**Hand-over after the visit to the racing club's supplier**

They sell to pilots who race by video link and crash often. They want a wired FPV racing quadcopter: the pilot adds propellers, pack and strap, and flies. Volume is 1,000 a year.

**Class and ratings**
- 230 mm between diagonally opposite motors, 5-inch (127 mm) propellers on M5 studs.
- 14.8 V supply, 10 N of thrust from each rotor.
- 0.3 kg carried on the craft: a 180 g pack and a 120 g action camera.
- Target mass 300 g without propellers, pack and action camera.
- Heats last three minutes on one pack.

**What it must fit**
- Pack: four cells, 1.5 Ah, about 75 x 35 x 35 mm, XT60 plug, held by a 16 mm strap.
- Flight camera: 26 mm wide, 28 mm over its side bosses, M2 threads. Pilots set it anywhere from level to 50 degrees up, and it must stay there.
- Control boards: 36 mm square, M3 holes on a 30.5 mm square.
- Transport case pocket: 240 x 240 x 65 mm, propellers off, aerials on.

**In use**
- Dry weather, from grass and dusty tracks.
- A corner damaged in a crash must be replaceable in the pits while the other three stay on.
- Receiver and video aerials held clear of the frame and the propellers. Some pilots will fit a screw-on SMA video aerial instead.
- Lights that a following pilot can see, and a buzzer for finding the craft in long grass.

**Who makes it**
A small routing and machining shop. It cuts no carbon-fibre or glass-fibre plate, and its printer cannot run flexible plastics.

## Design

**Four discs round a camera**

The propellers set the plan. On a 230 mm diagonal, a square layout puts each motor 81.3 mm from both centre lines. The discs clear one another by 36 mm, but the camera is 28 mm over its bosses, and a cage round it comes out 37 mm wide. The screw heads of the cage's upper bar would then stand 62 mm from the front motor's axis, inside the blade's 63.5 mm. So I spread the motors to 180 mm across and 143 mm lengthwise. The heads now clear the discs by 6 mm, and the front and rear discs clear each other by 16 mm. Each arm runs at 37 degrees to the cross axis and starts at a corner of the 30.5 mm board pattern, so one screw can hold both an arm root and the boards.

The next choice is where the pack goes. With the electronics between arms and pack, the pack's middle would lie about 30 mm above the propeller seats. With the arms directly under the deck and 21 mm of bay beneath them, it lies 5 mm above, and the craft rolls more nearly about its heaviest piece. The price is that the bay's floor meets the ground first.

**Arms that bend, and can be changed**

A single cross-shaped plate would save the four outer root screws, but one bent corner would scrap it. I use four separate arms of one shape, two of them turned over, so the wire slot always faces the flank.

Each root lies between the deck and a clamp plate, on two M3 screws 18.5 mm apart. The motor sits 75.1 mm beyond the outer screw, so 10 N gives 751 N mm there. The arm is 12 x 4 mm. Less the 3.2 mm hole, the section modulus is 8.8 x 4²/6 = 23.5 mm³ and the stress is 32 MPa. In 7075-T6, which yields near 500 MPa, the arm bends for good at about 155 N. A 3 mm arm would save about 16 g over the four, but would yield at 88 N.

Carbon plate is ruled out by the shop. Phenolic sheet, at about 8 GPa, would sag 2.8 mm under full thrust; 7075 gives 10 x 75.1³/(3 x 71,700 x 64) = 0.3 mm. So the arms and the deck, which carry the thrust, are 7075.

The root is a fork open toward the middle. Slacken the inner screw, take out the outer one, and the arm draws out. The forks' rounded corners leave a channel 17.9 mm wide between front and rear roots for the 16 mm strap.

**Plates, cage and tail**

The clamp plate, floor and side plates carry little. They are phenolic laminate, half the weight of aluminium and an insulator beside live solder joints. Deck and floor are 2 mm thick because a flush M3 head needs a countersink 1.4 mm deep; 1.5 mm sheet would leave a 0.1 mm edge. All the plates and arms are routed. At 1,000 craft a year that needs no press tools, and it asks only for inside corners that a small cutter can reach, 0.8 mm radius where plates interlock.

The cage has two milled 7075 cheeks, 6 mm thick at the rim so that M3 screws can be tapped into their ends, and 3 mm at the web. Two 25 mm crossbars join them. The camera hangs between the webs on two M2 screws with wave washers, which hold the angle by friction. The lower bar stops the lens at level, and there the cheeks still stand 3.7 mm ahead of the lens.

Two milled posts hold the tail. A circuit board from a board maker, with six LEDs on its rear face and a buzzer on its inner face, slides up grooves in them, and the floor shuts the grooves.

The antenna holder is printed in PA12. Since that is rigid, the 3 mm antenna tubes are soft polyethylene and give as they enter 2.85 mm sockets. They lie in a V, below the propellers and about 9 mm outside their discs. An empty SMA eye waits between them.

**Thrust, current and wiring**

I buy the motors balanced: 2306 outrunners, 2,750 rpm per volt, direct drive, 40,700 rpm unloaded at 14.8 V. I estimate that a 5-inch propeller at full throttle asks 0.15 N m. The motor gives 9.55/2,750 = 3.47 mN m per ampere, so 0.104 N m at its lasting 30 A and 0.156 at the 45 A limit. Full throttle therefore draws 43 A a motor, 173 A in all. The motor allows that for ten seconds, but the pack and its leads (60 A lasting, 180 A in bursts) for only two. Full throttle is for bursts.

The four-in-one speed controller hangs from the inner root screws with its motor pads facing down. The flight controller hangs below it on nylon standoffs and silicone grommets, with 3 mm left between the studs and the floor. The 36 mm boards are wider than the 35 mm between the side plates, so the plates dip to a low sill there. The 5 V loads add up to 0.98 A, against a 2 A regulator.

Three leads from each motor drop through the arm's slot, are taped beneath it and arc to their pads. The lower edge of the clamp plate is chamfered where they pass. Two sleeved 14 AWG leads are tied to the clamp plate and leave by the right side window, so the XT60 plug hangs outside, where fingers reach it.

**Order of work**

The inner root screws are started through deck and clamp plate, the arms slide onto them, and the outer screws go in. Motors and speed controller follow. With the craft on its back and every pad open, the leads are soldered. Then come the flight controller, radio boards, cage, antenna holder, posts and tail board, side plates, floor, battery pad and antenna tubes. Later, four screws free the floor.

**Against the brief**

- Diagonal and propellers: met, 230 mm, with M5 studs.
- Case pocket: met, about 213 x 210 x 56 mm with aerials on.
- Mass: missed. I budgeted 297 g: 120 for the frame, four 32 g motors, 14 for the camera and 35 for electronics. Aluminium arms (63 g) and deck (23 g) bring my estimate to about 335 g, to be weighed. With 0.3 kg aboard and propellers on, 40 N is still about six times the weight. Even 3 mm arms would leave 319 g, so I ask the buyer: may it weigh 335 g plus the motor plugs, the buzzer's cell and any strengthening of the deck named below?
- Thrust of 10 N: the structure carries it; the thrust itself is to be tested. That all four motors together hold it for two seconds isn't shown: 43 A is only 4 % under the 45 A limit, on an estimated torque. The propeller's torque must be measured before release; above 0.156 N m, propeller or motor must change. Held longer, full thrust can set the pack on fire, and so can a lesser draw that stays above 60 A. The flight controller therefore gets firmware that can limit the pack's current, and the shop sets it on every craft, before sale, to cut the total back to 60 A after two seconds above that. At least 40 N x 60/173 = 14 N is then left, about twice the loaded weight; how the craft handles the cut is to be tested in flight.
- Payload of 0.3 kg: static strength met by the deck. Its most heavily loaded section is across the waist, where the windows leave 20 mm: 20 N x 71.6 mm/(20 x 2²/6) = 107 MPa under full thrust, about a fifth of yield. Fatigue at the windows' corners is still to be worked out. In a crash, by the same sum, 93 N at one motor bends the deck before the arm gives at 155 N. Unless a sum that counts floor and side plates clears it, the waist must be strengthened. The action camera has no mount of its own and rides on the pack, under the strap, whose grip is to be tested.
- Three-minute heat: to be tested. At an average of 20 A, 80 % of 1.5 Ah lasts 3.6 minutes.
- Camera: range met, level to 60 degrees. The webs stand 28 mm apart, exactly its width over the bosses, so the tolerances have yet to be set. Whether friction holds it in a crash is to be tested.
- Pack, strap and boards: the fit is met. The pack has 99 mm between cage and antenna holder, and 53 mm between the discs. The strap bends round the deck's lower edge. Worn through, it would drop the pack in flight, so that edge is chamfered by 0.3 mm like the upper one. The strap's wear is still to be tested.
- Changing a corner: missed so far. The other three stay on, but the leads pass through a closed slot, so three joints must be unsoldered with the floor and side plates off and the flight controller lowered. That is work for a bench, not for the pits. So each motor's leads need a 45 A plug outside the bay; its place and weight have to be worked out. The CAD model doesn't have these plugs yet, and no craft may be sold before they are in.
- Lights and buzzer: fitted. Six LEDs look aft from the tail board, between the posts, and the buzzer sounds into the open bay. It falls silent if a crash throws off the pack; for that it needs a cell of its own and a circuit that sounds it when the pack is lost, which aren't in the model yet. Together, lights and buzzer draw 6 x 0.06 + 0.04 = 0.4 A at 5 V. How far they are seen and heard is to be tested.
- Aerials: fitted; range is to be tested. For an SMA aerial the eye is there, but the pilot must add the jack and its lead.
- Dry weather and dust: the bay is open at the sides, and the motors are open to grit too. To be tested.

One more weak spot: an arm with about 40 g at its end rings near √(32,500/0.04)/2π = 143 Hz, which is 8,600 rpm, low in the throttle range. Balanced rotors and the gyro's filters have to cope with it, and that needs flight tests.

design.py (build123d, millimetres) builds the pieces and their assembly, and ends with product, the parts list, where each made piece names the folder of its shop programs. Its other words: bodies: what moves as one, the first standing still; joins: how the copies of a body hold; joints: a tree, each at 0 in the pose drawn; holds_by: the pair that keeps a setting, or hand, or load; stops: copies that meet at the end of a range; cables: drawn only; order: each copy with the way it comes from, and how far; show: about six seconds of the product at work; in_place: wound, tied or threaded where it sits; yearly: how many are made in a year; spec: the ratings, loads, sizes and flows of such a product; drives: what moves each axis; tools: tool points with their payload; balances: it walks, flies, swims or balances. Part 1 of 2:

FILE: design.py
"""Five-inch FPV racing quadcopter, 230 mm hybrid X: dark 7075 deck and arms, bay below, aluminium camera cage.

The nose points to -y and the craft's left is +x. Outlines are lists of (x, y, corner radius).
"""

from functools import cache
from math import cos, radians, sin, tan

from build123d import *


# ---- Heights and fasteners
BOTTOM_T, BAY_H, TOP_T, ARM_T, CLAMP_T, SIDE_T, PAD_T = 2, 25, 2, 4, 1.5, 1, 1.5
ROOF_Z = BOTTOM_T + BAY_H
DECK_Z = ROOF_Z + TOP_T
CLAMP_Z = ROOF_Z - ARM_T - CLAMP_T
BODY_X = 18.5  # half width over the cheeks, posts and side plates
POST_T = 6  # cheek rims and tail posts
POST_X = BODY_X - POST_T / 2
M3_CLEAR, M25_CLEAR, M2_CLEAR = 3.2, 2.7, 2.2
SINK_D = 6  # head of a DIN 7991 M3 screw
TAP_DEPTH, TAP_DRILL_DEPTH = 7, 8  # blind M3 holes in cheeks and posts
EDGE, LEAD_IN = 0.3, 0.25  # edge break, and the chamfer at a tapped hole's mouth
RELIEF_R = 0.8  # least inside radius
PLAY = 0.1
WASHER_T = 0.5

# ---- Arms: u runs from the motor's axis outward, v across
STACK = 30.5 / 2  # 30.5 mm flight stack pattern; the inner root screws carry it
ARM_ANGLE, ARM_L, ARM_W, ARM_EDGE = 37, 93.6, 12, 0.4
ROOT_PITCH = 18.5
# The roots leave a way for a 16 mm pack strap between them; each is forked round its inner screw and draws out
ARM_FORK = [(-5, ARM_W / 2, 3.7), (-5, M3_CLEAR / 2, 0.6), (M3_CLEAR / 2, M3_CLEAR / 2, 1.5)]
ARM_HEAD = [(-17.5, ARM_W / 2, 14), (-7.2, 12.9, 1.5), (-4.2, 10.7, 1.5), (4.2, 10.7, 1.5), (7.2, 12.9, 1.5),
            (14.5, 8.4, 1.5), (14.6, 4.7, 1.5), (19.6, 1.9, 1.2)]
WIRE_BUMP = [(-34.8, -ARM_W / 2, 1.5), (-32.6, -8.4, 1.5), (-22.4, -8.4, 1.5), (-19.2, -6.7, 3), (-14.5, -8, 8)]
WIRE_SLOT_U, WIRE_SLOT_V, WIRE_SLOT_L, WIRE_SLOT_W = -26.6, -5.8, 10, 2.4
TIP_WINDOW = [(10.2, -5.4, 1), (18, 0, 1), (10.2, 5.4, 1)]
MOUNT_R, MOUNT_R_WIDE = 8, 9.5  # 16 x 16 and 16 x 19 motor patterns
SHAFT_RELIEF_D = 8.5
ROOT_WINDOW_U, ROOT_WINDOW_L, ROOT_WINDOW_W = 9, 10.5, 5.5  # lightens the root between its screws
TAPE_U, TAPE_L, TAPE_W, TAPE_T = 32, 12, 11, 0.2  # holds the motor leads beneath the arm, from the inner root screw
MOTOR_WASHER_T = 1  # keeps the tips of the motor screws 0.9 below the winding

# ---- Plates, left half from nose to tail
LOBE = [(20.6, -6.7, 2), (23.6, -4.2, 2), (23.6, 4.2, 2), (20.6, 6.7, 2)]  # along the arm, from the inner root screw
WAIST_Y = 9.2
CAGE_STEP_Y, CAGE_SCREW_Y, CAGE_REAR_Y = -39.4, -31.5, -28.5
TAIL_TOP_Y, TAIL_FOOT_Y = 64, 58.5
PLATE_X = 20.5
TOP_NOSE = [(7.5, -37.3, 2.5), (10, -44.5, 0.8), (20.6, -44.5, 0.8), (22.6, -39, 4), (22.6, -29.9, 1.4)]
TAIL_Y = 68.5
TOP_TAIL = [(BODY_X, 26.1, 3.5), (BODY_X, 50.5, 2), (PLATE_X, 53, 2), (PLATE_X, TAIL_Y, 4)]
SMA_NOTCH = [(5.5, TAIL_Y, 1), (3.5, TAIL_Y - 3, 1.5)]  # clears the body of an SMA jack, under the holder
X_WINDOW = [(4.9, 0, 1), (13.8, -8.9, 1), (13.8, 8.9, 1)]
HATCH_W, HATCH_Y0, HATCH_Y1 = 17, 26.5, 49
TIE_SLOTS = [(11.7, 36, 6, 2.2), (5, 56.5, 5, 2.8)]  # x, y, length, width
AERIAL_HOLE_Y, AERIAL_HOLE_D = 61.5, 2.7  # under the holder
CLAMP_NOSE = [(11, -20.5, 4)]
CLAMP_TAIL = [(17, 25, 1.5), (17, 30, 1.5)]
NUT_HOLE_D, NUT_D, NUT_H, NUT_SHANK = 4.2, 6.3, 1.5, 0.9  # M3 press nuts
GROMMET_X, GROMMET_HOLE_D, GROMMET_D, GROMMET_BORE = -28.2, 8, 12, 5
EAR_R = 6
BOTTOM_HALF = [(8, -36, 3), (10.5, CAGE_STEP_Y + PLAY, 1.5), (PLATE_X, CAGE_STEP_Y + PLAY, 2.5), (PLATE_X, -25.5, 3),
               (BODY_X, -22.5, 3), (BODY_X, 49, 2), (PLATE_X, 51.5, 2), (PLATE_X, 64.3, 4), (10, 64.3, 3), (7, 66.3, 3)]
FRONT_VENT = [(9, -21.5, 1.5), (10.5, -16.5, 1), (3, -18.3, 1), (5.8, -9, 6), (4, -0.5, 0.8), (1.3, -7.5, 1)]
REAR_VENT = [(2.2, 11.5, 1), (2.6, 17, 6), (7.5, 23, 2), (7, 27, 1.5)]
TAIL_SLOT = (4, 61.5, 4.5, 2.4)
TAB_Y0, TAB_Y1 = 5.5, 20.5  # the side plate's tab in the bottom plate's edge

# ---- Side plates, (y, z)
LAP_Z0, LAP_Z1 = 10, 20  # their ends lie in rebates of cheek and post
SIDE_SCREW_Z, SIDE_SCREW_Y = 15, (CAGE_SCREW_Y, 61.3)
POST_FOOT_Y0, POST_HEAD_Y0 = TAIL_FOOT_Y - 3, TAIL_TOP_Y - 3
CAGE_POST_Y0 = CAGE_SCREW_Y - 3
SIDE_TOP_EDGE = [(53, ROOF_Z - PLAY, 0.8), (49.8, 22.2, 1), (27, 22.2, 1), (24.3, 12.7, 1.5), (22.2, 11.2, 1.5),
                 (20.8, 6.7, 1.5), (-18, 6.7, 1), (-19.4, 14, 1), (-22, 14.6, 1), (-24, LAP_Z1 - PLAY, 1)]
GILL_Y, GILL_Z, GILL_PITCH, GILL_L, GILL_W, GILL_ANGLE = 39.2, 12.6, 8, 14.5, 3, 61

# ---- Camera cage, (y, z)
WEB_T = 3
BARS = [(-68.6, 48.2), (-82.9, 12.5)]
BAR_D, BAR_L = 5, 2 * (BODY_X - POST_T)
PIVOT = (-60.8, 22)
CHEEK = [(CAGE_REAR_Y, BOTTOM_T, 0), (CAGE_REAR_Y, ROOF_Z, 0), (CAGE_STEP_Y, ROOF_Z, 0), (CAGE_STEP_Y, 31, 1.5),
         (-69.2, 52.6, 3.3), (-86, 32.2, 6), (-86, 10.1, 3.1), (-47, 0, 12), (CAGE_STEP_Y, 0, 0), (CAGE_STEP_Y, BOTTOM_T, 0)]
CHEEK_RECESS = [(-43, 26.6, 1.6), (-68, 45.9, 3.5), (-80.8, 30.8, 3), (-80.8, 17, 2), (-77.5, 11.6, 2), (-50, 4.3, 10),
                (CAGE_POST_Y0, 4.3, 4), (CAGE_POST_Y0, 23.3, 1.6), (-41.6, 23.3, 2)]
CHEEK_WEB = [(-49.5, 35, 0), (-56.5, 28.7, 2.5), (-65, 35.8, 3), (-77.5, 37.3, 0), (-80, 34.6, 0), (-66.7, 33.4, 3),
             (-59.3, 27.4, 2.2), (-64.7, 25.2, 3.5), (-65.6, 19.6, 2), (-70.7, 22.9, 2), (-83, 24.2, 0), (-83, 21, 0),
             (-76, 20.7, 6), (-70.3, 19, 4), (-64.4, 14, 3), (-64.4, 6, 0), (-57, 4, 0), (-45.2, 25.4, 2), (-40.5, 25.4, 0), (-42, 30, 0)]
RIM_SLOTS = [((-61.3, 43.9), (-50.1, 35.6)), ((-73.6, 43.3), (-80.3, 35.2)), ((-83.4, 26.8), (-83.4, 18.5))]
RIM_SLOT_W, WINDOW_R = 2, 1.3
ARC_SLOT_R, ARC_SLOT_W, ARC_SLOT_START, ARC_SLOT_SWEEP = 8.8, 2.2, -62, 72
# The camera is flown at 0 to 60 degrees up, clamped by its pivot screws; unplugged, it swings right over to the lower crossbar
CAMERA_TILT, TILT_MIN, TILT_MAX = 41, 0, 310
CAMERA_BACK, CAMERA_BOSS_X = -3, POST_X - WEB_T / 2  # 28 mm FPV camera mount, M2
CAMERA_FLARE = [(4, 26, 25, 2.5), (5.6, 25.2, 24.2, 3), (7.4, 22.4, 21.8, 5), (9.6, 18.8, 18.6, 7.3),
                (12, 16.9, 16.9, 8.1), (14, 16.4, 16.4, 8.1)]  # along the lens, wide, high, corner
CASE_SCREW_PITCH, CASE_SCREW_D, CASE_SCREW_H = 20, 3.2, 1.2
CASE_SCREW_M, CASE_SCREW_L = 1.6, 4
COVER_RIM, SEAM, MICROPHONE_AT = 0.7, 0.25, (-5.5, 9)  # on the camera's back
LENS_D, LENS_TOP, LOCK_RING_D, LOCK_RING_H = 14.4, 21.5, 15.6, 3

# ---- Tail
TAIL_POST = [(POST_FOOT_Y0, BOTTOM_T, 0), (POST_FOOT_Y0 + 6, BOTTOM_T, 0), (POST_FOOT_Y0 + 6.3, LAP_Z0 + 0.5, 5),
             (POST_HEAD_Y0 + 6, LAP_Z1 + 0.7, 5), (POST_HEAD_Y0 + 6, ROOF_Z, 0), (POST_HEAD_Y0, ROOF_Z, 0),
             (POST_HEAD_Y0, LAP_Z1 - 0.5, 3), (POST_FOOT_Y0, LAP_Z0 + 1, 3)]
BOARD_Y, BOARD_Z, BOARD_LEAN = 61.3, BOTTOM_T + BAY_H / 2, 17
BOARD_W, BOARD_H, BOARD_T, BOARD_R = 26.2, 25.4, 1.2, 0.5
GROOVE_W, GROOVE_DEPTH = 1.5, 0.7  # the board slides up these from below, and the floor shuts them
GROOVE_RUN, FLARE_RUN, FLARE = 15, 10.5, 0.8  # along the groove from its middle; its lower end opens as a lead-in
PIGTAIL_HOLE_Y, PIGTAIL_HOLE_D = 7, 7.5
LED_X, LED_Y, LED_PITCH, LED_W, LED_H = 9.2, 0.6, 7.3, 5, 1.6  # two columns of three, on the rear face
BUZZER_D, BUZZER_H = 9.6, 5
BUZZER_AT, TAIL_SOCKET_AT = (-4.5, -4), (6, -4)  # on the inner face

# ---- Antenna holder, from the middle between its screws on the deck
HOLDER_FRONT_Y, HOLDER_FRONT_H, HOLDER_H = -4.5, 4, 6.2
HOLDER_SKIRT = [(15.4, 1.5, 2), (16.6, 3.6, 0), (22, 3.6, 0), (22, 16, 0)]  # on the back, from the SMA hole
HOLDER_PLAN = [(0, -4, 0), (PLATE_X - 0.3, -4.6, 3.5), (PLATE_X - 0.3, 2.6, 3), (15.8, 5.4, 2), (15.8, 18, 0)]
HOLDER_LEAN, HOLDER_SEAT, HOLDER_BORE_D = 22, 2.3, 6.5
SMA_AT, SMA_D, SMA_TAB_D, SMA_TAB_T = (11.8, -1.5), 6.5, 14.6, 5.2  # SMA bulkhead
SMA_POCKET_D, SMA_WALL = 9.5, 2.2  # takes the jack's flange, 8 across flats, from inside
RIB_PITCH, RIB_GROOVE_D = 9.5, 3
TUBE_D, TUBE_BORE, TUBE_L, TUBE_SPLAY = 3, 2, 57, 24
SOCKET_AT, SOCKET_D = (7.5, 4.5, 3.2), TUBE_D - 0.15  # floor of the rear sockets; all four are drilled, and the tube gives as it is pushed in
SIDE_SOCKET_AT = (11.4, 6, 3.5)
SOCKET_GRIP, SOCKET_MOUTH_D = 4, 3.8  # beyond its grip each socket opens as a lead-in
AERIAL_WAY = [(-3.7, -2.5, 0), (0.7, -2.5, 0), (0.7, -8, 3.5), (-3.7, -8, 0)]  # up and along from a rear socket's floor
AERIAL_WAY_W = TUBE_BORE + 0.2
CAP_D, CAP_BORE, CAP_L, CAP_END = 4.4, 2.9, 14, 2  # the caps stretch over the tubes

# ---- Motor 2306, bought whole and balanced; heights from the arm's top face
BELL_D, RING_ID, RING_Z0, RING_Z1, LIP_ID = 27.6, 26, 3.9, 12, 25.2
MAGNETS, MAGNET_ARC, MAGNET_Z0, MAGNET_H, AIR_GAP = 14, 22, 4.5, 6.4, 0.2
COMB_H, COMB_PLAY = 2.5, 0.2  # the cap's teeth, which space the magnets and lengthen its seat in the ring; play in degrees
TEETH, STATOR_D, STATOR_Z0, STATOR_H, YOKE_D, TOOTH_W, SHOE_T, SLOT_GAP = 12, 23, 4.8, 6, 13.4, 1.6, 0.8, 1.3
TURNS, TURN_PITCH = 4, 0.92
BEARING_ID, BEARING_OD, BEARING_W, BEARING_Z = 4, 9, 4, (1, 7.6)
FOOT_R, FOOT_W, FOOT_H, BASE_HUB_D, BASE_TUBE_D, BASE_SHOULDER_D = 10.8, 5.6, 3.4, 12.4, 10.8, 7.8
BASE_TOP = BEARING_Z[1] + BEARING_W
CAP_UNDER, CAP_LAND, SEAT_Z, SEAT_D, CAP_ROOM_D = 12.5, 13.2, 15.6, 10, 23.6
SPIGOT_Z = MAGNET_Z0 + MAGNET_H + PLAY
CAP_BROW, CAP_RIM_Z = (12.9, 13.9), 12.6
SPOKE_W, SPOKE_ROOT, SPOKE_TIP = 1.3, (5.4, 2.1), (14.8, 0.95)
GRIP_MARKS, GRIP_R0, GRIP_R1, GRIP_DEPTH = 6, 3.2, 4.5, 0.25
STUD_D, STUD_THREAD_Z, SHAFT_TOP, SHAFT_BORE, SHAFT_BORE_DEPTH = 5, 19.8, 29.2, 2.8, 14  # M5 x 0.8 propeller seat
COLLAR_D, COLLAR_T, STEP_D = 6.6, 0.5, 5.4
SHAFT_TAP_D, SHAFT_TAP_CORE, SHAFT_TAP_DEPTH, SHAFT_DRILL_DEPTH = 2, 1.6, 4.5, 5.8
SHAFT_END, SHAFT_WASHER_T = BEARING_Z[0] - PLAY, 0.3  # the end screw seats on the shaft and leaves the bearings free
PRESS = 0.03  # interference of the cap on the shaft and in the ring
BEARING_SEAT_D = BEARING_OD - 0.01  # N7
BOND = 0.04  # play of a bonded seat
LEAD_D, LEAD_PITCH, LEAD_Z, TAIL_U, SLEEVE_U = 1.8, 1.9, 1.7, -11, -18.5

# ---- Electronics in the bay
STACK_W, ESC_T, FC_T, SPACER_H = 36, 2, 1.2, 2
STANDOFF_M, STANDOFF_PITCH, STANDOFF_L, STANDOFF_STUD, STANDOFF_AF, STANDOFF_DEPTH = 3, 0.5, 5, 6, 5.5, 3.5
THIN_NUT_AF, THIN_NUT_H = 5.5, 1.5
DAMPER_D, DAMPER_WAIST, DAMPER_T = 6, 4.2, 0.6  # the flanges are squeezed from 0.8
ESC_Z = CLAMP_Z - NUT_H - SPACER_H - ESC_T
FC_Z = ESC_Z - STANDOFF_L - DAMPER_T - FC_T
PHASE_PAD_X, PHASE_PADS_Y, SOLDER_H = 16, (9.3, 5.6, 1.9), 0.3  # underneath, along the edges at the side windows
BATTERY_PADS_X, BATTERY_PAD_Y = (9.5, 3.5), 15.8
SOCKET_H, SOCKET_L, PLUG_H, PLUG_L, PLUG_IN = 2.9, 4.3, 1.8, 4.5, 3  # JST SH, 1 mm pitch
PLUG_GRIP, WIRE_D = 0.08, 0.8
FC_PORTS = [(-7, -1), (-8, 1), (0, 1), (8, 1)]  # x and end: camera, video, tail board, receiver
CAMERA_PORT_Y, CAMERA_SOCKETS = 9.5, [(0, 4), (5.5, 3)]  # x and ways: video, and the menu pad's
CAPACITOR_X, CAPACITOR_Y, CAPACITOR_D, CAPACITOR_L = 8.5, 25, 10, 12.5
CAPACITOR_Z, CAPACITOR_PITCH, LEG_D = CLAMP_Z - CAPACITOR_D / 2, 5, 0.6
TIE_W, TIE_T, PACK_TIE_X, CAPACITOR_TIE_Y = 2.5, 1, -8, 26.8
XT60_L, XT60_T, XT60_PITCH, CUP_L = 15, 8.2, 7.2, 3  # XT60 battery plug
PACK_LEAD_D, PACK_SLEEVE_D, PACK_SLEEVE_WALL = 3.4, 4.3, 0.4  # 14 AWG silicone wire, one above the other in a sleeve
# The pigtail's upper lead runs under the clamp plate, out of the right side window, and bends aft beneath the arm
PIGTAIL_X, PIGTAIL_Y, PIGTAIL_STRAIGHT, PIGTAIL_R, PIGTAIL_DROOP = -6, 22.3, 9.5, 10.5, 12
MODULE_Y, MODULE_L, MODULE_T = 48.5, 18, 1.8  # the radio boards are taped under the deck, to either side of the hatch
VTX_X, VTX_W, RX_X, RX_W = -11.7, 11, 12.7, 9

# ---- Battery pad
PAD_HALF = [(7.6, -36.7, 2), (13, -28.8, 2), (BODY_X - 0.2, -28.8, 2.5), (BODY_X - 0.2, 52.3, 3)]
PAD_NOTCH_W = 7
PAD_WINDOW = [(6, -32.5, 2.5), (10.2, -27, 3), (10.2, -20.6, 2.5)]
PAD_EAR_X, PAD_EAR_L = 13.3, 8

QUADRANTS = [(-1, 1), (-1, -1), (1, 1), (1, -1)]
ROTORS = ["rear right", "front right", "rear left", "front left"]
SIDES = (1, -1)
UP = (Align.CENTER, Align.CENTER, Align.MIN)
DOWN = (Align.CENTER, Align.CENTER, Align.MAX)
ARM_COS, ARM_SIN = cos(radians(ARM_ANGLE)), sin(radians(ARM_ANGLE))


def outline(corners):
    """A face within straight sides and rounded corners."""
    with BuildSketch() as sketch:
        with BuildLine():
            FilletPolyline([c[:2] for c in corners], radius=[c[2] for c in corners], close=True)
        make_face()
    return sketch.sketch


def both_sides(half):
    return half + [(-x, y, r) for x, y, r in reversed(half) if x]


def both_ends(half):
    return half + [(x, -y, r) for x, y, r in reversed(half)]


def on_arm(along, across, quadrant=(1, 1)):
    """Place in plan of a point measured from an arm's inner root screw."""
    return (quadrant[0] * (STACK + along * ARM_COS - across * ARM_SIN), quadrant[1] * (STACK + along * ARM_SIN + across * ARM_COS))


def outward(side, x, y, z):
    """Place of a screw whose head looks to one flank."""
    return Location((side * x, y, z), (0, side * 90, 0))


def pair(x, y):
    return [(x, y), (-x, y)]


INNER_SCREWS = [on_arm(0, 0, q) for q in QUADRANTS]
OUTER_SCREWS = [on_arm(ROOT_PITCH, 0, q) for q in QUADRANTS]
MOTORS = [on_arm(ARM_L, 0, q) for q in QUADRANTS]
TOP_SINKS = INNER_SCREWS + pair(POST_X, CAGE_SCREW_Y)
BOTTOM_SINKS = pair(POST_X, CAGE_SCREW_Y) + pair(POST_X, TAIL_FOOT_Y)
REAR_LOBE = [(BODY_X, WAIST_Y, 4)] + [(*on_arm(u, v), r) for u, v, r in LOBE]
FRONT_LOBE = [(x, -y, r) for x, y, r in reversed(REAR_LOBE)]
# A tie's place on the clamp plate's underside, and the width and depth of what it holds
PACK_LEAN = PACK_LEAD_D * sin(radians(PIGTAIL_DROOP))
PACK_TIE = (Location((PACK_TIE_X, PIGTAIL_Y - PACK_LEAN / 2, 0), (0, 0, 90)), PACK_SLEEVE_D + PACK_LEAN, PACK_SLEEVE_D + PACK_LEAD_D * cos(radians(PIGTAIL_DROOP)))
CAPACITOR_TIE = (Location((CAPACITOR_X, CAPACITOR_TIE_Y, 0)), CAPACITOR_D, CAPACITOR_D)



def arm_outline():
    head = WIRE_BUMP + both_ends(ARM_HEAD)[::-1][1:]
    return outline(both_ends(ARM_FORK) + [(ARM_L + u, v, r) for u, v, r in head])


def wire_slot():
    with BuildSketch() as slot, Locations((ARM_L + WIRE_SLOT_U, WIRE_SLOT_V)):
        SlotOverall(WIRE_SLOT_L, WIRE_SLOT_W)
    return slot.sketch


def make_arm():
    with BuildPart() as arm:
        with BuildSketch():
            add(arm_outline())
            add(wire_slot(), mode=Mode.SUBTRACT)
        extrude(amount=ARM_T / 2, both=True)
        chamfer(arm.edges().filter_by(Plane.XY), ARM_EDGE)
        with BuildSketch():
            with Locations((ROOT_PITCH, 0)):
                Circle(M3_CLEAR / 2)
            with Locations((ROOT_WINDOW_U, 0)):
                SlotOverall(ROOT_WINDOW_L, ROOT_WINDOW_W)
            with Locations((ARM_L, 0)):
                Circle(SHAFT_RELIEF_D / 2)
                add(outline(TIP_WINDOW))
                with PolarLocations((MOUNT_R + MOUNT_R_WIDE) / 2, 4, 45):
                    SlotCenterToCenter(MOUNT_R_WIDE - MOUNT_R, M3_CLEAR)
        extrude(amount=ARM_T, both=True, mode=Mode.SUBTRACT)
    return arm.part


def top_outline():
    return outline(both_sides(TOP_NOSE + FRONT_LOBE + REAR_LOBE + TOP_TAIL + SMA_NOTCH))


def hatch():
    with BuildSketch() as opening, Locations((0, (HATCH_Y0 + HATCH_Y1) / 2)):
        RectangleRounded(HATCH_W, HATCH_Y1 - HATCH_Y0, 1.5)
    return opening.sketch


def make_top_plate():
    fork_w = POST_T + 2 * PLAY
    with BuildPart() as plate:
        extrude(top_outline(), TOP_T, dir=(0, 0, 1))
        chamfer(plate.edges().filter_by(Plane.XY), EDGE)  # the pack strap bends round the lower edge too
        with BuildSketch():  # the ways for leads, with both edges broken
            add(hatch())
            with Locations(pair(AERIAL_X, AERIAL_HOLE_Y)):
                Circle(AERIAL_HOLE_D / 2)
        extrude(amount=TOP_T, mode=Mode.SUBTRACT)
        chamfer(plate.edges(Select.LAST).filter_by(Plane.XY), EDGE)
        with BuildSketch():
            with PolarLocations(0, 4):
                add(outline(X_WINDOW))
            for x, y, length, width in TIE_SLOTS:
                with Locations(pair(x, y)):
                    SlotOverall(length, width, rotation=90)
            with Locations(pair(POST_X, CAGE_STEP_Y + PLAY)):  # forks for the cheeks; their corners are relieved
                Rectangle(fork_w, 10, align=(Align.CENTER, Align.MAX))
                with Locations(pair(fork_w / 2 - RELIEF_R, 0)):
                    Circle(RELIEF_R)
            with Locations(OUTER_SCREWS + pair(POST_X, TAIL_TOP_Y)):
                Circle(M3_CLEAR / 2)
        extrude(amount=TOP_T, mode=Mode.SUBTRACT)
        with Locations([(x, y, TOP_T) for x, y in TOP_SINKS]):
            CounterSinkHole(M3_CLEAR / 2, SINK_D / 2, counter_sink_angle=90)
    return plate.part


def make_clamp_plate():
    half = CLAMP_NOSE + FRONT_LOBE + REAR_LOBE + CLAMP_TAIL
    with BuildPart() as plate:
        with BuildSketch() as plan:
            add(outline(both_sides(half)))
            with Locations((GROMMET_X + EAR_R, 0)):  # ear for the side grommet
                SlotCenterToCenter(2 * EAR_R, 2 * EAR_R - 1)
            fillet(plan.vertices().filter_by(lambda v: abs(v.X + BODY_X) < PLAY and abs(abs(v.Y) - EAR_R + 0.5) < PLAY), 1.3)
        extrude(amount=CLAMP_T)
        chamfer(plate.edges().group_by(Axis.Z)[0], EDGE)  # the leads pass beneath this edge
        with BuildSketch():
            with Locations(INNER_SCREWS + OUTER_SCREWS):
                Circle(NUT_HOLE_D / 2)
            with Locations((GROMMET_X, 0)):
                Circle(GROMMET_HOLE_D / 2)
            with PolarLocations(0, 4):
                add(outline(X_WINDOW))
            for place, width, _ in (PACK_TIE, CAPACITOR_TIE):  # slots for the cable ties
                with Locations(place), Locations(pair((width + TIE_T) / 2, 0)):
                    RectangleRounded(TIE_T + 1, TIE_W + 1, RELIEF_R)
        extrude(amount=CLAMP_T, mode=Mode.SUBTRACT)
    return plate.part


def bottom_outline():
    return outline(both_sides(BOTTOM_HALF))


def make_bottom_plate():
    notch_l = TAB_Y1 - TAB_Y0 + 2 * PLAY
    with BuildPart() as plate:
        extrude(bottom_outline(), BOTTOM_T, dir=(0, 0, 1))
        chamfer(plate.edges().group_by(Axis.Z)[0], EDGE)
        with BuildSketch():
            add(outline(both_sides(FRONT_VENT)))
            add(outline(both_sides(REAR_VENT)))
            with Locations(pair(*TAIL_SLOT[:2])):
                SlotOverall(*TAIL_SLOT[2:], rotation=90)
            for side in SIDES:  # notches for the side plates' tabs; their corners are relieved
                with Locations((side * BODY_X, (TAB_Y0 + TAB_Y1) / 2)):
                    Rectangle(2 * SIDE_T, notch_l)
                    with Locations([(-side * SIDE_T, end * (notch_l / 2 - RELIEF_R)) for end in SIDES]):
                        Circle(RELIEF_R)
        extrude(amount=BOTTOM_T, mode=Mode.SUBTRACT)
        with Locations([Location((x, y, 0), (180, 0, 0)) for x, y in BOTTOM_SINKS]):
            CounterSinkHole(M3_CLEAR / 2, SINK_D / 2, counter_sink_angle=90)
    return plate.part


def make_side_plate():
    front, foot, head = CAGE_REAR_Y + PLAY, POST_FOOT_Y0 - PLAY, POST_HEAD_Y0 - PLAY
    low, high = LAP_Z0 + PLAY, LAP_Z1 - PLAY
    corners = [(CAGE_POST_Y0 + PLAY, high, 0.5), (CAGE_POST_Y0 + PLAY, low, 0.5), (front, low, 0), (front, BOTTOM_T, 0),
               (TAB_Y0, BOTTOM_T, 0), (TAB_Y0, PLAY, 0.3), (TAB_Y1, PLAY, 0.3), (TAB_Y1, BOTTOM_T, 0),
               (foot, BOTTOM_T, 0), (foot, low, 0), (POST_FOOT_Y0 + 5.8, low, 0.5), (POST_HEAD_Y0 + 5.5, high, 0.3),
               (head, high, 0), (head, ROOF_Z - PLAY, 0)]
    reliefs = [(front, low, 1, 1), (TAB_Y0, BOTTOM_T, 1, 1), (TAB_Y1, BOTTOM_T, -1, 1), (foot, low, -1, 1), (head, high, -1, -1)]
    with BuildPart() as plate:
        with BuildSketch():
            add(outline(corners + SIDE_TOP_EDGE))
            with Locations([(y - sy * 0.4, z - sz * 0.4) for y, z, sy, sz in reliefs]):
                Circle(RELIEF_R, mode=Mode.SUBTRACT)
            with Locations((GILL_Y, GILL_Z)), GridLocations(GILL_PITCH, 0, 3, 1):
                SlotOverall(GILL_L, GILL_W, rotation=GILL_ANGLE, mode=Mode.SUBTRACT)
            with Locations([(y, SIDE_SCREW_Z) for y in SIDE_SCREW_Y]):
                Circle(M25_CLEAR / 2, mode=Mode.SUBTRACT)
        extrude(amount=SIDE_T)
    return plate.part


def make_battery_pad():
    with BuildPart() as pad:
        with BuildSketch() as plan:
            add(outline(both_sides(PAD_HALF)))
            with Locations([(x + (2 if x > 0 else -2), y) for x, y in INNER_SCREWS]):
                SlotCenterToCenter(4, PAD_NOTCH_W, mode=Mode.SUBTRACT)
            fillet(plan.vertices().filter_by(lambda v: abs(v.X) > BODY_X - 0.3 and abs(abs(v.Y) - STACK) < 4), 2)
            add(hatch(), mode=Mode.SUBTRACT)
            with Locations((0, TIE_SLOTS[0][1])):
                RectangleRounded(2 * PAD_EAR_X, PAD_EAR_L, 2, mode=Mode.SUBTRACT)
            fillet(plan.vertices().filter_by(lambda v: abs(abs(v.X) - HATCH_W / 2) < PLAY and abs(v.Y - TIE_SLOTS[0][1]) < 5), 1.5)
            add(outline(both_sides(PAD_WINDOW)), mode=Mode.SUBTRACT)
            with PolarLocations(0, 4):
                add(outline(X_WINDOW), mode=Mode.SUBTRACT)
        extrude(amount=PAD_T)
    return pad.part


# ================================================================ cage and tail

def tap_hole(d=3, core=2.5, depth=TAP_DEPTH, drilled=TAP_DRILL_DEPTH):
    """The room of a blind tapped hole below z = 0, with its lead-in and its drill point."""
    with BuildPart() as hole:
        with BuildSketch(Plane.XZ):
            Polygon((0, 0), (0, -drilled - 0.3 * core), (core / 2, -drilled), (core / 2, -depth), (d / 2, -depth),
                    (d / 2, -LEAD_IN), (d / 2 + LEAD_IN, 0), align=None)
        revolve(axis=Axis.Z)
    return hole.part


def sharp_corners(face):
    """The vertices of a face at which its edge kinks."""
    found = []
    for vertex in face.vertices():
        point = Vector(vertex)
        ways = [e % (0 if (e @ 0 - point).length < 1e-4 else 1) for e in face.edges() if min((e @ 0 - point).length, (e @ 1 - point).length) < 1e-4]
        if len(ways) == 2 and ways[0].cross(ways[1]).length > 0.2:
            found.append(vertex)
    return found


@cache
def cheek_windows():
    with BuildSketch() as windows:
        add(outline(CHEEK_RECESS))
        add(outline(CHEEK_WEB), mode=Mode.SUBTRACT)
    return [face.fillet_2d(WINDOW_R, sharp_corners(face)) for face in windows.faces()]


def arc_slot():
    with BuildSketch() as slot:
        SlotArc(Edge.make_circle(ARC_SLOT_R, Plane((*PIVOT, 0)), ARC_SLOT_START, ARC_SLOT_START + ARC_SLOT_SWEEP), ARC_SLOT_W)
    return slot.sketch


@cache
def make_cheek_left():
    with BuildPart() as cheek:
        extrude(outline(CHEEK), POST_T / 2, both=True)
        chamfer(cheek.edges().filter_by(Plane.XY).filter_by(lambda e: e.center().X < CAGE_STEP_Y - 1 and e.length > 2.5), EDGE)
        for side in SIDES:
            with BuildSketch(Plane.XY.offset(side * WEB_T / 2)):
                add(outline(CHEEK_RECESS))
            extrude(amount=side * POST_T, mode=Mode.SUBTRACT)
        with BuildSketch():
            add(cheek_windows())
            for a, b in RIM_SLOTS:
                SlotCenterPoint((Vector(a) + Vector(b)) / 2, b, RIM_SLOT_W)
            add(arc_slot())
            with Locations(BARS):
                Circle(M3_CLEAR / 2)
            with Locations(PIVOT):
                Circle(M2_CLEAR / 2)
        extrude(amount=POST_T, both=True, mode=Mode.SUBTRACT)
        with Locations((CAGE_SCREW_Y, (LAP_Z0 + LAP_Z1) / 2, POST_T / 2)):
            Box(7, LAP_Z1 - LAP_Z0, SIDE_T, align=DOWN, mode=Mode.SUBTRACT)
        with Locations((SIDE_SCREW_Y[0], SIDE_SCREW_Z, POST_T / 2 - SIDE_T)):
            CounterSinkHole(2.5 / 2, 2.5 / 2 + LEAD_IN, counter_sink_angle=90)
        with Locations(Location((CAGE_SCREW_Y, ROOF_Z, 0), (-90, 0, 0)), Location((CAGE_SCREW_Y, BOTTOM_T, 0), (90, 0, 0))):
            add(tap_hole(), mode=Mode.SUBTRACT)
    return cheek.part


def make_cheek_right():
    with BuildPart() as cheek:
        add(mirror(make_cheek_left(), Plane.XY, mode=Mode.PRIVATE))
    return cheek.part


def groove_lines():
    """Middle lines of the tail board's groove and of the two flanks of its lead-in."""
    groove = Location((BOARD_Y, BOARD_Z), -BOARD_LEAN)
    ends = [((0, GROOVE_RUN), (0, -GROOVE_RUN)), *[((0, -FLARE_RUN), (side * FLARE, -GROOVE_RUN)) for side in SIDES]]
    return [[(groove * Pos(*end)).position for end in line] for line in ends]


@cache
def make_tail_post_left():
    with BuildPart() as post:
        extrude(outline(TAIL_POST), POST_T / 2, both=True)
        chamfer(post.edges().filter_by(Plane.XY).filter_by(lambda e: BOTTOM_T + 1 < e.center().Y < ROOF_Z - 1), EDGE)
        with Locations((SIDE_SCREW_Y[1], (LAP_Z0 + LAP_Z1) / 2, POST_T / 2)):
            Box(20, LAP_Z1 - LAP_Z0, SIDE_T, align=DOWN, mode=Mode.SUBTRACT)
        with BuildSketch(Plane.XY.offset(-POST_T / 2)):
            for a, b in groove_lines():
                SlotCenterPoint((a + b) / 2, b, GROOVE_W)
        extrude(amount=GROOVE_DEPTH, mode=Mode.SUBTRACT)
        with Locations((SIDE_SCREW_Y[1], SIDE_SCREW_Z, POST_T / 2 - SIDE_T)):
            CounterSinkHole(2.5 / 2, 2.5 / 2 + LEAD_IN, counter_sink_angle=90)
        with Locations(Location((TAIL_TOP_Y, ROOF_Z, 0), (-90, 0, 0)), Location((TAIL_FOOT_Y, BOTTOM_T, 0), (90, 0, 0))):
            add(tap_hole(), mode=Mode.SUBTRACT)
    return post.part


def make_tail_post_right():
    with BuildPart() as post:
        add(mirror(make_tail_post_left(), Plane.XY, mode=Mode.PRIVATE))
    return post.part


def make_crossbar():
    """Diamond-knurled from end to end, and tapped M3 in both."""
    with BuildPart() as bar:
        Cylinder(BAR_D / 2, BAR_L)
        chamfer(bar.edges().filter_by(GeomType.CIRCLE), 0.2)
        with Locations((0, 0, BAR_L / 2), Location((0, 0, -BAR_L / 2), (180, 0, 0))):
            add(tap_hole(), mode=Mode.SUBTRACT)
    return bar.part


def make_tail_board():
    with BuildPart() as board:
        with BuildSketch():
            RectangleRounded(BOARD_W, BOARD_H, BOARD_R)
            with Locations((0, PIGTAIL_HOLE_Y)):
                Circle(PIGTAIL_HOLE_D / 2, mode=Mode.SUBTRACT)
        extrude(amount=BOARD_T)
    return board.part


def make_tail_light():
    with BuildPart() as light:
        Box(LED_W, LED_W, LED_H, align=UP)
        with Locations((0, 0, LED_H)):
            Cylinder(0.4 * LED_W, 0.2, align=DOWN, mode=Mode.SUBTRACT)
    return light.part


def make_buzzer():
    """It hangs from the board's inner face at z = 0, with its sound hole at the far end."""
    with BuildPart() as buzzer:
        Cylinder(BUZZER_D / 2, BUZZER_H, align=DOWN)
        with Locations((0, 0, -BUZZER_H)):
            Cylinder(1, 1, align=UP, mode=Mode.SUBTRACT)
    return buzzer.part


def socket_plane(side):
    """Floor of a rear antenna socket, with z along the tube."""
    x, y, z = SOCKET_AT
    return Plane((side * x, y, z), z_dir=(side * sin(radians(TUBE_SPLAY)), cos(radians(TUBE_SPLAY)), 0), x_dir=(0, 0, 1))


def side_socket_plane(side):
    return Plane((side * SIDE_SOCKET_AT[0], *SIDE_SOCKET_AT[1:]), z_dir=(side, 0, 0))


AERIAL_X = round(SOCKET_AT[0] - (TAIL_TOP_Y + SOCKET_AT[1] - AERIAL_HOLE_Y) * tan(radians(TUBE_SPLAY)), 1)
HOLDER_BACK = Plane((0, *SMA_AT), x_dir=(1, 0, 0), z_dir=(0, -cos(radians(HOLDER_LEAN)), -sin(radians(HOLDER_LEAN))))


def tube_socket():
    """The room of an antenna tube's socket, from its floor at z = 0."""
    grip, mouth = SOCKET_D / 2, SOCKET_MOUTH_D / 2
    with BuildPart() as room:
        with BuildSketch(Plane.XZ):
            Polygon((0, 0), (grip, 0), (grip, SOCKET_GRIP), (mouth, SOCKET_GRIP + 1), (mouth, 12), (0, 12), align=None)
        revolve(axis=Axis.Z)
    return room.part


def aerial_way():
    """The room in which an aerial comes up from the deck; its curved roof turns the wire into the socket."""
    with BuildPart() as room:
        with BuildSketch(Plane.XZ):
            add(outline(AERIAL_WAY))
        extrude(amount=AERIAL_WAY_W / 2, both=True)
    return room.part


def make_antenna_holder():
    """Drawn with its flat back on z = 0."""
    def back(z, depth=0):
        return SMA_AT[0] - (z - SMA_AT[1]) * tan(radians(HOLDER_LEAN)) - depth / cos(radians(HOLDER_LEAN)), z

    with BuildPart() as upright:
        with BuildSketch(Plane.YZ):
            add(outline([(HOLDER_FRONT_Y, 0, 0), (*back(0, SMA_TAB_T), 0), (*back(-12, SMA_TAB_T), 0), (*back(-12), 0), (*back(HOLDER_H), 2),
                         (4.5, HOLDER_H, 6), (HOLDER_FRONT_Y, HOLDER_FRONT_H, 1.5)]))
        extrude(amount=PLATE_X, both=True)
        extrude(outline(both_sides(HOLDER_PLAN)), 15, both=True, mode=Mode.INTERSECT)
        with BuildSketch(HOLDER_BACK) as skirt:
            add(outline(both_sides(HOLDER_SKIRT)))
            Circle(SMA_TAB_D / 2)
            fillet(skirt.vertices().filter_by(lambda v: abs(v.X) < 9 and abs(v.Y - HOLDER_SKIRT[0][1]) < PLAY), 2)
            Circle(SMA_D / 2, mode=Mode.SUBTRACT)
        extrude(amount=20, both=True, mode=Mode.INTERSECT)
        with Locations(HOLDER_BACK.offset(SMA_WALL)):
            Cylinder(SMA_POCKET_D / 2, 2 * SMA_TAB_T, align=UP, mode=Mode.SUBTRACT)
        with Locations([(x, y, HOLDER_SEAT) for x, y in pair(POST_X, 0)]):
            Cylinder(HOLDER_BORE_D / 2, 10, align=UP, mode=Mode.SUBTRACT)
            Cylinder(M3_CLEAR / 2 + PLAY, 10, mode=Mode.SUBTRACT)
        with Locations([Location((k * RIB_PITCH, 0, 6.3), (-75.7, 0, 0)) for k in (-1, 0, 1)]):
            Cylinder(RIB_GROOVE_D / 2, 14, mode=Mode.SUBTRACT)
        for side in SIDES:
            with Locations(socket_plane(side), side_socket_plane(side)):
                add(tube_socket(), mode=Mode.SUBTRACT)
            with Locations(socket_plane(side)):
                Cylinder(TUBE_BORE / 2, 5, align=DOWN, mode=Mode.SUBTRACT)
                add(aerial_way(), mode=Mode.SUBTRACT)
    with BuildPart() as holder:
        add(HOLDER_BACK.to_local_coords(upright.part))
    return holder.part


def make_ring(outside, bore, height):
    """A plain tube, sleeve or washer that stands on z = 0."""
    with BuildPart() as ring:
        with BuildSketch():
            Circle(outside / 2)
            Circle(bore / 2, mode=Mode.SUBTRACT)
        extrude(amount=height)
    return ring.part


def make_antenna_tube():
    return make_ring(TUBE_D, TUBE_BORE, TUBE_L)


def make_antenna_cap():
    with BuildPart() as cap:
        Cylinder(CAP_D / 2, CAP_L, align=UP)
        fillet(cap.edges().group_by(Axis.Z)[-1], 1.9)
        Cylinder(CAP_BORE / 2, CAP_L - CAP_END, align=UP, mode=Mode.SUBTRACT)
    return cap.part


def make_grommet():
    bore, hole, rim = GROMMET_BORE / 2, GROMMET_HOLE_D / 2, GROMMET_D / 2
    with BuildPart() as grommet:
        with BuildSketch(Plane.XZ):
            add(outline([(bore, -CLAMP_T - 1.4, 0.3), (rim, -CLAMP_T - 1.4, 0.7), (rim, -CLAMP_T, 0), (hole, -CLAMP_T, 0), (hole, 0, 0),
                         (rim, 0, 0), (rim, 1, 0.6), (4, 1.7, 1.5), (3.1, 2.7, 0.3), (bore, 2.7, 0.2)]))
        revolve(axis=Axis.Z)
    return grommet.part


# ================================================================ motor

def base_bay():
    """The room between two feet, open to the outside."""
    side, hub, reach = FOOT_W / 2**0.5, BASE_HUB_D / 2 + 0.2, FOOT_R + 2
    return outline([(hub, hub - side, 1.7), (hub, side - hub, 1.7), (reach, side - reach, 1.7), (reach, reach - side, 1.7)])


def make_motor_base():
    seat, tube = BEARING_SEAT_D / 2, BASE_TUBE_D / 2
    low, high = BEARING_Z[0] + BEARING_W, BEARING_Z[1]
    with BuildPart() as base:
        with BuildSketch(Plane.XZ):
            Polygon((seat + EDGE, 0), (FOOT_R, 0), (FOOT_R, FOOT_H), (BASE_HUB_D / 2, FOOT_H), (BASE_HUB_D / 2, STATOR_Z0), (tube, STATOR_Z0),
                    (tube, BASE_TOP - EDGE), (tube - EDGE, BASE_TOP), (seat + EDGE, BASE_TOP), (seat, BASE_TOP - EDGE), (seat, high),
                    (BASE_SHOULDER_D / 2, high), (BASE_SHOULDER_D / 2, low), (seat, low), (seat, EDGE), align=None)
        revolve(axis=Axis.Z)
        with BuildSketch(), PolarLocations(0, 4):
            add(base_bay())
        extrude(amount=FOOT_H, mode=Mode.SUBTRACT)
        with PolarLocations(MOUNT_R, 4, 45):
            Cylinder(3 / 2, FOOT_H, align=UP, mode=Mode.SUBTRACT)
    return base.part


def spoke_gaps():
    """The narrow gap within a pair of spokes and the wide one between two pairs, both open to the rim."""
    (x0, y0), (x1, y1) = SPOKE_ROOT, SPOKE_TIP
    slope = (y0 - y1) / (x1 - x0)
    apex = (y0 + SPOKE_W + slope * x0) / (1 + slope)
    narrow = outline([(x0, y0, 1), (x0, -y0, 1), (x1, -y1, RELIEF_R), (x1, y1, RELIEF_R)])
    wide = outline([(apex, apex, 1.3), (x1, y1 + SPOKE_W, RELIEF_R), (0.85 * x1, 0.6 * x1, 3),
                    (0.6 * x1, 0.85 * x1, 3), (y1 + SPOKE_W, x1, RELIEF_R)])
    return narrow, wide


@cache
def cap_windows():
    faces = [(gap & Face(Wire.make_circle(CAP_ROOM_D / 2))).face() for gap in spoke_gaps()]
    return [face.fillet_2d(r, sharp_corners(face)) for face, r in zip(faces, (RELIEF_R, 1.6))]


def comb_tooth(inner, outer):
    with BuildPart() as tooth:
        with BuildSketch(Plane.XZ):
            Polygon((inner, SPIGOT_Z), (inner, SPIGOT_Z - COMB_H), (outer - EDGE, SPIGOT_Z - COMB_H), (outer, SPIGOT_Z - COMB_H + EDGE), (outer, SPIGOT_Z), align=None)
        revolve(axis=Axis.Z, revolution_arc=360 / MAGNETS - MAGNET_ARC - COMB_PLAY)
    return tooth.part


def make_bell_cap():
    bore, spigot, room = STUD_D / 2, (RING_ID + PRESS) / 2, CAP_ROOM_D / 2
    with BuildPart() as cap:
        with BuildSketch(Plane.XZ):
            Polygon((bore + EDGE, CAP_UNDER), (room, CAP_UNDER), (room, SPIGOT_Z), (spigot, SPIGOT_Z),
                    (spigot, RING_Z1), (BELL_D / 2, RING_Z1), (BELL_D / 2, CAP_RIM_Z), CAP_BROW, (SEAT_D / 2, SEAT_Z),
                    (bore, SEAT_Z), (bore, CAP_UNDER + EDGE), align=None)
        revolve(axis=Axis.Z)
        with PolarLocations(0, MAGNETS, MAGNET_ARC + COMB_PLAY / 2):
            add(comb_tooth(room, spigot))
        with BuildSketch(Plane.XY.offset(CAP_LAND)), PolarLocations(0, 4):
            add(spoke_gaps())
        extrude(amount=SEAT_Z, mode=Mode.SUBTRACT)
        with BuildSketch(), PolarLocations(0, 4):
            add(cap_windows())
        extrude(amount=SEAT_Z, mode=Mode.SUBTRACT)
        with BuildSketch(Plane.XY.offset(SEAT_Z)), PolarLocations((GRIP_R0 + GRIP_R1) / 2, GRIP_MARKS):
            SlotCenterToCenter(GRIP_R1 - GRIP_R0, 2 * GRIP_DEPTH)
        extrude(amount=-0.9 * GRIP_DEPTH, taper=45, mode=Mode.SUBTRACT)
    return cap.part


def make_rotor_ring():
    bore = RING_ID / 2
    with BuildPart() as ring:
        with BuildSketch(Plane.XZ):
            Polygon((LIP_ID / 2, RING_Z0), (BELL_D / 2, RING_Z0), (BELL_D / 2, RING_Z1), (bore + 0.2, RING_Z1), (bore, RING_Z1 - 0.2),
                    (bore, MAGNET_Z0), (LIP_ID / 2, MAGNET_Z0), align=None)
        revolve(axis=Axis.Z)
    return ring.part


def make_motor_shaft():
    journal, seat, stud, end = BEARING_ID / 2, (STUD_D + PRESS) / 2, STUD_D / 2, SHAFT_END
    collar_z, bore, floor = CAP_UNDER - COLLAR_T, SHAFT_BORE / 2, SHAFT_TOP - SHAFT_BORE_DEPTH
    with BuildPart() as shaft:
        with BuildSketch(Plane.XZ):
            Polygon((0, end), (journal - 0.2, end), (journal, end + 0.2), (journal, BASE_TOP), (STEP_D / 2, BASE_TOP), (STEP_D / 2, collar_z),
                    (COLLAR_D / 2, collar_z), (COLLAR_D / 2, CAP_UNDER), (seat, CAP_UNDER), (seat, SEAT_Z), (stud, SEAT_Z + EDGE),
                    (stud, SHAFT_TOP - 0.5), (stud - 0.5, SHAFT_TOP), (bore, SHAFT_TOP), (bore, floor), (0, floor - 0.5), align=None)
        revolve(axis=Axis.Z)
        with Locations(Location((0, 0, end), (180, 0, 0))):
            add(tap_hole(SHAFT_TAP_D, SHAFT_TAP_CORE, SHAFT_TAP_DEPTH, SHAFT_DRILL_DEPTH), mode=Mode.SUBTRACT)
    return shaft.part


def make_magnet():
    inner, outer = STATOR_D / 2 + AIR_GAP, (RING_ID - BOND) / 2
    with BuildPart() as magnet:
        with BuildSketch(Plane.XZ), Locations((inner, MAGNET_Z0)):
            Rectangle(outer - inner, MAGNET_H, align=Align.MIN)
        revolve(axis=Axis.Z, revolution_arc=MAGNET_ARC)
    return magnet.part


def make_stator_core():
    with BuildPart() as core:
        with BuildSketch(Plane.XY.offset(STATOR_Z0)):
            Circle(STATOR_D / 2)
            Circle(STATOR_D / 2 - SHOE_T, mode=Mode.SUBTRACT)
            with PolarLocations(STATOR_D / 2, TEETH, 180 / TEETH):
                Rectangle(3, SLOT_GAP, mode=Mode.SUBTRACT)
            with PolarLocations(STATOR_D / 2 - SHOE_T / 2, TEETH):
                Rectangle(5, TOOTH_W, align=(Align.MAX, Align.CENTER))
            Circle(YOKE_D / 2)
            Circle((BASE_TUBE_D + BOND) / 2, mode=Mode.SUBTRACT)
        extrude(amount=STATOR_H)
    return core.part


def make_winding():
    """Twelve coils, the ring of links beneath them and the three phase tails."""
    mid, first = STATOR_Z0 + STATOR_H / 2, YOKE_D / 2 + 0.1
    with BuildPart() as coil:
        for k in range(TURNS):
            with BuildPart():
                with BuildSketch(Plane.YZ.offset(first + k * TURN_PITCH)), Locations((0, mid)):
                    RectangleRounded(3.3 + 0.4 * k, STATOR_H + 1.8, 1.2)
                turn = extrude(amount=TURN_PITCH)
                fillet(turn.edges().filter_by(Plane.YZ), 0.35)
        with Locations((STATOR_D / 3, 0, mid)):
            Box(STATOR_D / 2, TOOTH_W + BOND, STATOR_H + BOND, mode=Mode.SUBTRACT)
    with BuildPart() as winding:
        with Locations((0, 0, STATOR_Z0 - 0.85)):
            add(make_ring(YOKE_D + 1.5, YOKE_D + 0.7, 0.7))
        with Locations([(-7.3, k * LEAD_PITCH, LEAD_Z) for k in (-1, 0, 1)]):
            Box(0.8, 0.8, STATOR_Z0 - LEAD_Z - 0.5, align=UP)
            Box(-7.3 - TAIL_U, 0.8, 0.8, align=(Align.MAX, Align.CENTER, Align.CENTER))
        with PolarLocations(0, TEETH):
            add(coil.part)
    return winding.part


def make_lead_sleeve():
    with BuildPart() as sleeve:
        with BuildSketch(Plane.YZ.offset(SLEEVE_U)), Locations((0, LEAD_Z)):
            SlotCenterToCenter(2 * LEAD_PITCH, 2 * LEAD_Z)
            SlotCenterToCenter(2 * LEAD_PITCH, LEAD_D + 0.6, mode=Mode.SUBTRACT)
        extrude(amount=TAIL_U + 1 - SLEEVE_U)
    return sleeve.part


def make_lead_tape():
    """Stuck to an arm's underside at z = 0, over its three leads."""
    def half(out):
        foot, side, low = LEAD_PITCH + LEAD_D + out, LEAD_PITCH + LEAD_D / 2 + out, -LEAD_D - out
        return [(TAPE_W / 2, -out, 0), (foot, -out, 0), (side - 0.2, low, 0.7 + out)]

    with BuildPart() as tape:
        with BuildSketch(Plane.YZ.offset(TAPE_U)):
            add(outline(both_sides(half(0)[::-1] + half(TAPE_T))))
        extrude(amount=TAPE_L)
    return tape.part


def make_bearing_inner():
    with BuildPart() as ring:
        add(make_ring(5.6, BEARING_ID, BEARING_W))
        chamfer(ring.edges().filter_by(GeomType.CIRCLE).group_by(SortBy.RADIUS)[0], 0.15)
    return ring.part


def make_bearing_outer():
    with BuildPart() as ring:
        Cylinder(BEARING_OD / 2, BEARING_W, align=UP)
        chamfer(ring.edges().filter_by(GeomType.CIRCLE), 0.15)
        Cylinder(3, BEARING_W, align=UP, mode=Mode.SUBTRACT)
    return ring.part


# ================================================================ camera and electronics

def socket_w(ways):
    return ways + 2


def plug_room(ways, grip=0):
    """What a plug fills of its socket, from the mouth at y = 0 inward along +y; the rib is its key."""
    with BuildPart() as room:
        Box(ways + 1 + grip, PLUG_IN, PLUG_H, align=(Align.CENTER, Align.MIN, Align.CENTER))
        with Locations((ways / 2 - 0.5, 0, PLUG_H / 2)):
            Box(0.6, PLUG_IN, 0.5, align=(Align.CENTER, Align.MIN, Align.CENTER))
    return room.part


def make_socket(ways):
    with BuildPart() as housing:
        Box(socket_w(ways), SOCKET_L, SOCKET_H, align=(Align.CENTER, Align.MIN, Align.CENTER))
        add(plug_room(ways), mode=Mode.SUBTRACT)
    return housing.part

def make_plug(ways):
    with BuildPart() as plug:
        add(plug_room(ways, PLUG_GRIP))
        Box(socket_w(ways), PLUG_L - PLUG_IN, PLUG_H + 0.6, align=(Align.CENTER, Align.MAX, Align.CENTER))
    return plug.part


HARNESS_PORT = Location((0, -STACK_W / 2, SOCKET_H / 2))  # on a board's upper face
FC_SOCKETS = [Location((x, end * STACK_W / 2, -SOCKET_H / 2), (0, 0, 90 + 90 * end)) for x, end in FC_PORTS]
CAMERA_PORTS = [(Location((x, CAMERA_PORT_Y, CAMERA_BACK), (90, 0, 0)), ways) for x, ways in CAMERA_SOCKETS]
CASE_SCREWS = [Pos(sx * CASE_SCREW_PITCH / 2, sy * (CASE_SCREW_PITCH - 1) / 2, CAMERA_BACK) for sx, sy in QUADRANTS]


def camera_socket_block():
    with BuildPart() as block:
        for place, ways in CAMERA_PORTS:
            with Locations(place):
                Box(socket_w(ways), SOCKET_L, SOCKET_H, align=(Align.CENTER, Align.MIN, Align.CENTER))
                with Locations((0, SOCKET_L, 0)):  # its foot lies behind the cover
                    Box(socket_w(ways), 1, SOCKET_H + 1, align=(Align.CENTER, Align.MAX, Align.CENTER))
    return block.part


def make_camera_socket():
    with BuildPart() as housing:
        add(camera_socket_block())
        for place, ways in CAMERA_PORTS:
            with Locations(place):
                add(plug_room(ways), mode=Mode.SUBTRACT)
    return housing.part


def make_case_screw():
    """The top of its cross-recessed head lies at z = 0, flush in its well."""
    with BuildPart() as screw:
        Cylinder(CASE_SCREW_D / 2, CASE_SCREW_H, align=UP)
        fillet(screw.edges().group_by(Axis.Z)[0], 0.5)
        Cylinder(CASE_SCREW_M / 2, CASE_SCREW_H + CASE_SCREW_L, align=UP)
        with PolarLocations(0, 2, angular_range=180):
            Box(1.9, 0.45, 0.7, align=UP, mode=Mode.SUBTRACT)
    return screw.part


def make_camera_case():
    _, width, height, corner = CAMERA_FLARE[0]
    with BuildPart() as case:
        for z, *size in CAMERA_FLARE:
            with BuildSketch(Plane.XY.offset(z)):
                RectangleRounded(*size)
        loft()
        with BuildSketch(Plane.XY.offset(CAMERA_BACK)):
            RectangleRounded(width, height, corner)
        extrude(amount=CAMERA_FLARE[0][0] - CAMERA_BACK)
        chamfer(case.edges().group_by(Axis.Z)[0], EDGE)
        Cylinder(2.5, 2 * CAMERA_BOSS_X, rotation=(0, 90, 0))
        with Locations([outward(side, CAMERA_BOSS_X, 0, 0) for side in SIDES]):
            Cylinder(1, 4, align=DOWN, mode=Mode.SUBTRACT)
        with BuildSketch(Plane.XY.offset(CAMERA_BACK)):  # seam of the back cover, and the microphone's hole
            for inset, mode in ((COVER_RIM, Mode.ADD), (COVER_RIM + SEAM, Mode.SUBTRACT)):
                RectangleRounded(width - 2 * inset, height - 2 * inset, corner - inset, mode=mode)
            with Locations(MICROPHONE_AT):
                Circle(0.6)
        extrude(amount=0.5, mode=Mode.SUBTRACT)
        with Locations(CASE_SCREWS):
            Cylinder(CASE_SCREW_D / 2 + PLAY, CASE_SCREW_H, align=UP, mode=Mode.SUBTRACT)
            Cylinder(CASE_SCREW_M / 2, CASE_SCREW_H + CASE_SCREW_L + 1, align=UP, mode=Mode.SUBTRACT)
        add(camera_socket_block(), mode=Mode.SUBTRACT)
        with Locations((0, 0, CAMERA_FLARE[-1][0])):
            Cylinder(6, 5, align=DOWN, mode=Mode.SUBTRACT)  # M12 lens mount
    return case.part


def make_camera_lens():
    neck, rim = CAMERA_FLARE[-1][0], LENS_D / 2
    with BuildPart() as lens:
        with BuildSketch(Plane.XZ):
            add(outline([(0, neck - 5, 0), (6, neck - 5, 0), (6, neck, 0), (rim, neck, 0), (rim, LENS_TOP, 0.5), (rim - 1.4, LENS_TOP, 0),
                         (rim - 1.6, LENS_TOP - 0.5, 0), (2.9, LENS_TOP - 0.9, 0), (2.7, LENS_TOP - 1.4, 0), (0, LENS_TOP - 1.4, 0)]))
        revolve(axis=Axis.Z)
        with BuildSketch(Plane.XY.offset(neck)):
            Circle(LOCK_RING_D / 2)
            with PolarLocations(LOCK_RING_D / 2, 36):
                Rectangle(0.55, 0.55, rotation=45, mode=Mode.SUBTRACT)
        extrude(amount=LOCK_RING_H)
        with Locations((0, 0, neck + LOCK_RING_H / 2 - 0.3)):  # groove between the lock ring's two knurled bands
            add(make_ring(LOCK_RING_D + 1, LOCK_RING_D - 1, 0.6), mode=Mode.SUBTRACT)
    return lens.part


def make_camera_glass():
    with BuildPart() as glass:
        with BuildSketch(Plane.XZ):
            with BuildLine():
                Polyline((0, LENS_TOP - 0.3), (0, LENS_TOP - 1.4), (2.7, LENS_TOP - 1.4))
                RadiusArc((2.7, LENS_TOP - 1.4), (0, LENS_TOP - 0.3), -3.9)
            make_face()
        revolve(axis=Axis.Z)
    return glass.part


def stack_board(hole_d):
    with BuildSketch() as board:
        RectangleRounded(STACK_W, STACK_W, 3)
        with Locations(INNER_SCREWS):
            Circle(hole_d / 2, mode=Mode.SUBTRACT)
    return board.sketch


def make_speed_controller():
    with BuildPart() as esc:
        extrude(stack_board(M3_CLEAR), ESC_T)
        with Locations((0, 0, ESC_T)):
            with GridLocations(21, 3.8, 2, 6):
                Box(3.3, 3.3, 0.9, align=UP)  # high-side MOSFETs
            with GridLocations(5, 2.2, 2, 9):
                Box(3.2, 1.6, 1.4, align=UP)  # ceramic capacitors
            with Locations((CAPACITOR_X, BATTERY_PAD_Y)), Locations(pair(CAPACITOR_PITCH / 2, 0)):
                Box(2.2, 3.6, SOLDER_H, align=UP)
        with GridLocations(21, 3.8, 2, 6):
            Box(3.3, 3.3, 0.9, align=DOWN)  # low-side MOSFETs
        with GridLocations(11, 11, 2, 2):
            Box(5, 5, 0.9, align=DOWN)  # one controller for each motor
        with Locations([(sx * PHASE_PAD_X, sy * y) for sx, sy in QUADRANTS for y in PHASE_PADS_Y]):
            Box(3.6, 2.8, SOLDER_H, align=DOWN)
        with Locations([(x, BATTERY_PAD_Y) for x in BATTERY_PADS_X]):
            Box(4.5, 4, SOLDER_H, align=DOWN)
        with Locations(Pos(Z=ESC_T) * HARNESS_PORT):
            add(make_socket(8))
    return esc.part


def make_flight_controller():
    with BuildPart() as fc:
        extrude(stack_board(DAMPER_WAIST), FC_T)
        with Locations((0, 0, FC_T)):
            Box(4, 4, 0.9, align=UP)  # gyro and accelerometer
            with Locations((-9, 3)):
                Box(6, 6, 2.5, align=UP)  # 5 V regulator's coil
            with Locations((9, 3)):
                Box(4.4, 9.7, 1.1, align=UP)  # video overlay
        Box(10, 10, 1.4, align=DOWN)  # processor
        with Locations((STACK_W / 2 - 2.5, 0, FC_T + 1.3)):  # USB socket, at the side window
            Box(5, 7.5, 2.6)
            with Locations((0.5, 0)):
                Box(4, 6.9, 1.9, mode=Mode.SUBTRACT)
        with Locations(Pos(Z=FC_T) * HARNESS_PORT):
            add(make_socket(8))
        with Locations(FC_SOCKETS):
            add(make_socket(4))
    return fc.part


def make_module(width):
    """A small radio board that hangs from its tape at z = 0, with its screening can."""
    with BuildPart() as module:
        with BuildSketch():
            RectangleRounded(width, MODULE_L, 1)
        extrude(amount=-MODULE_T)
        with Locations((0, 0, -MODULE_T)):
            Box(width / 2, MODULE_L / 3, MODULE_T, align=DOWN)
    return module.part
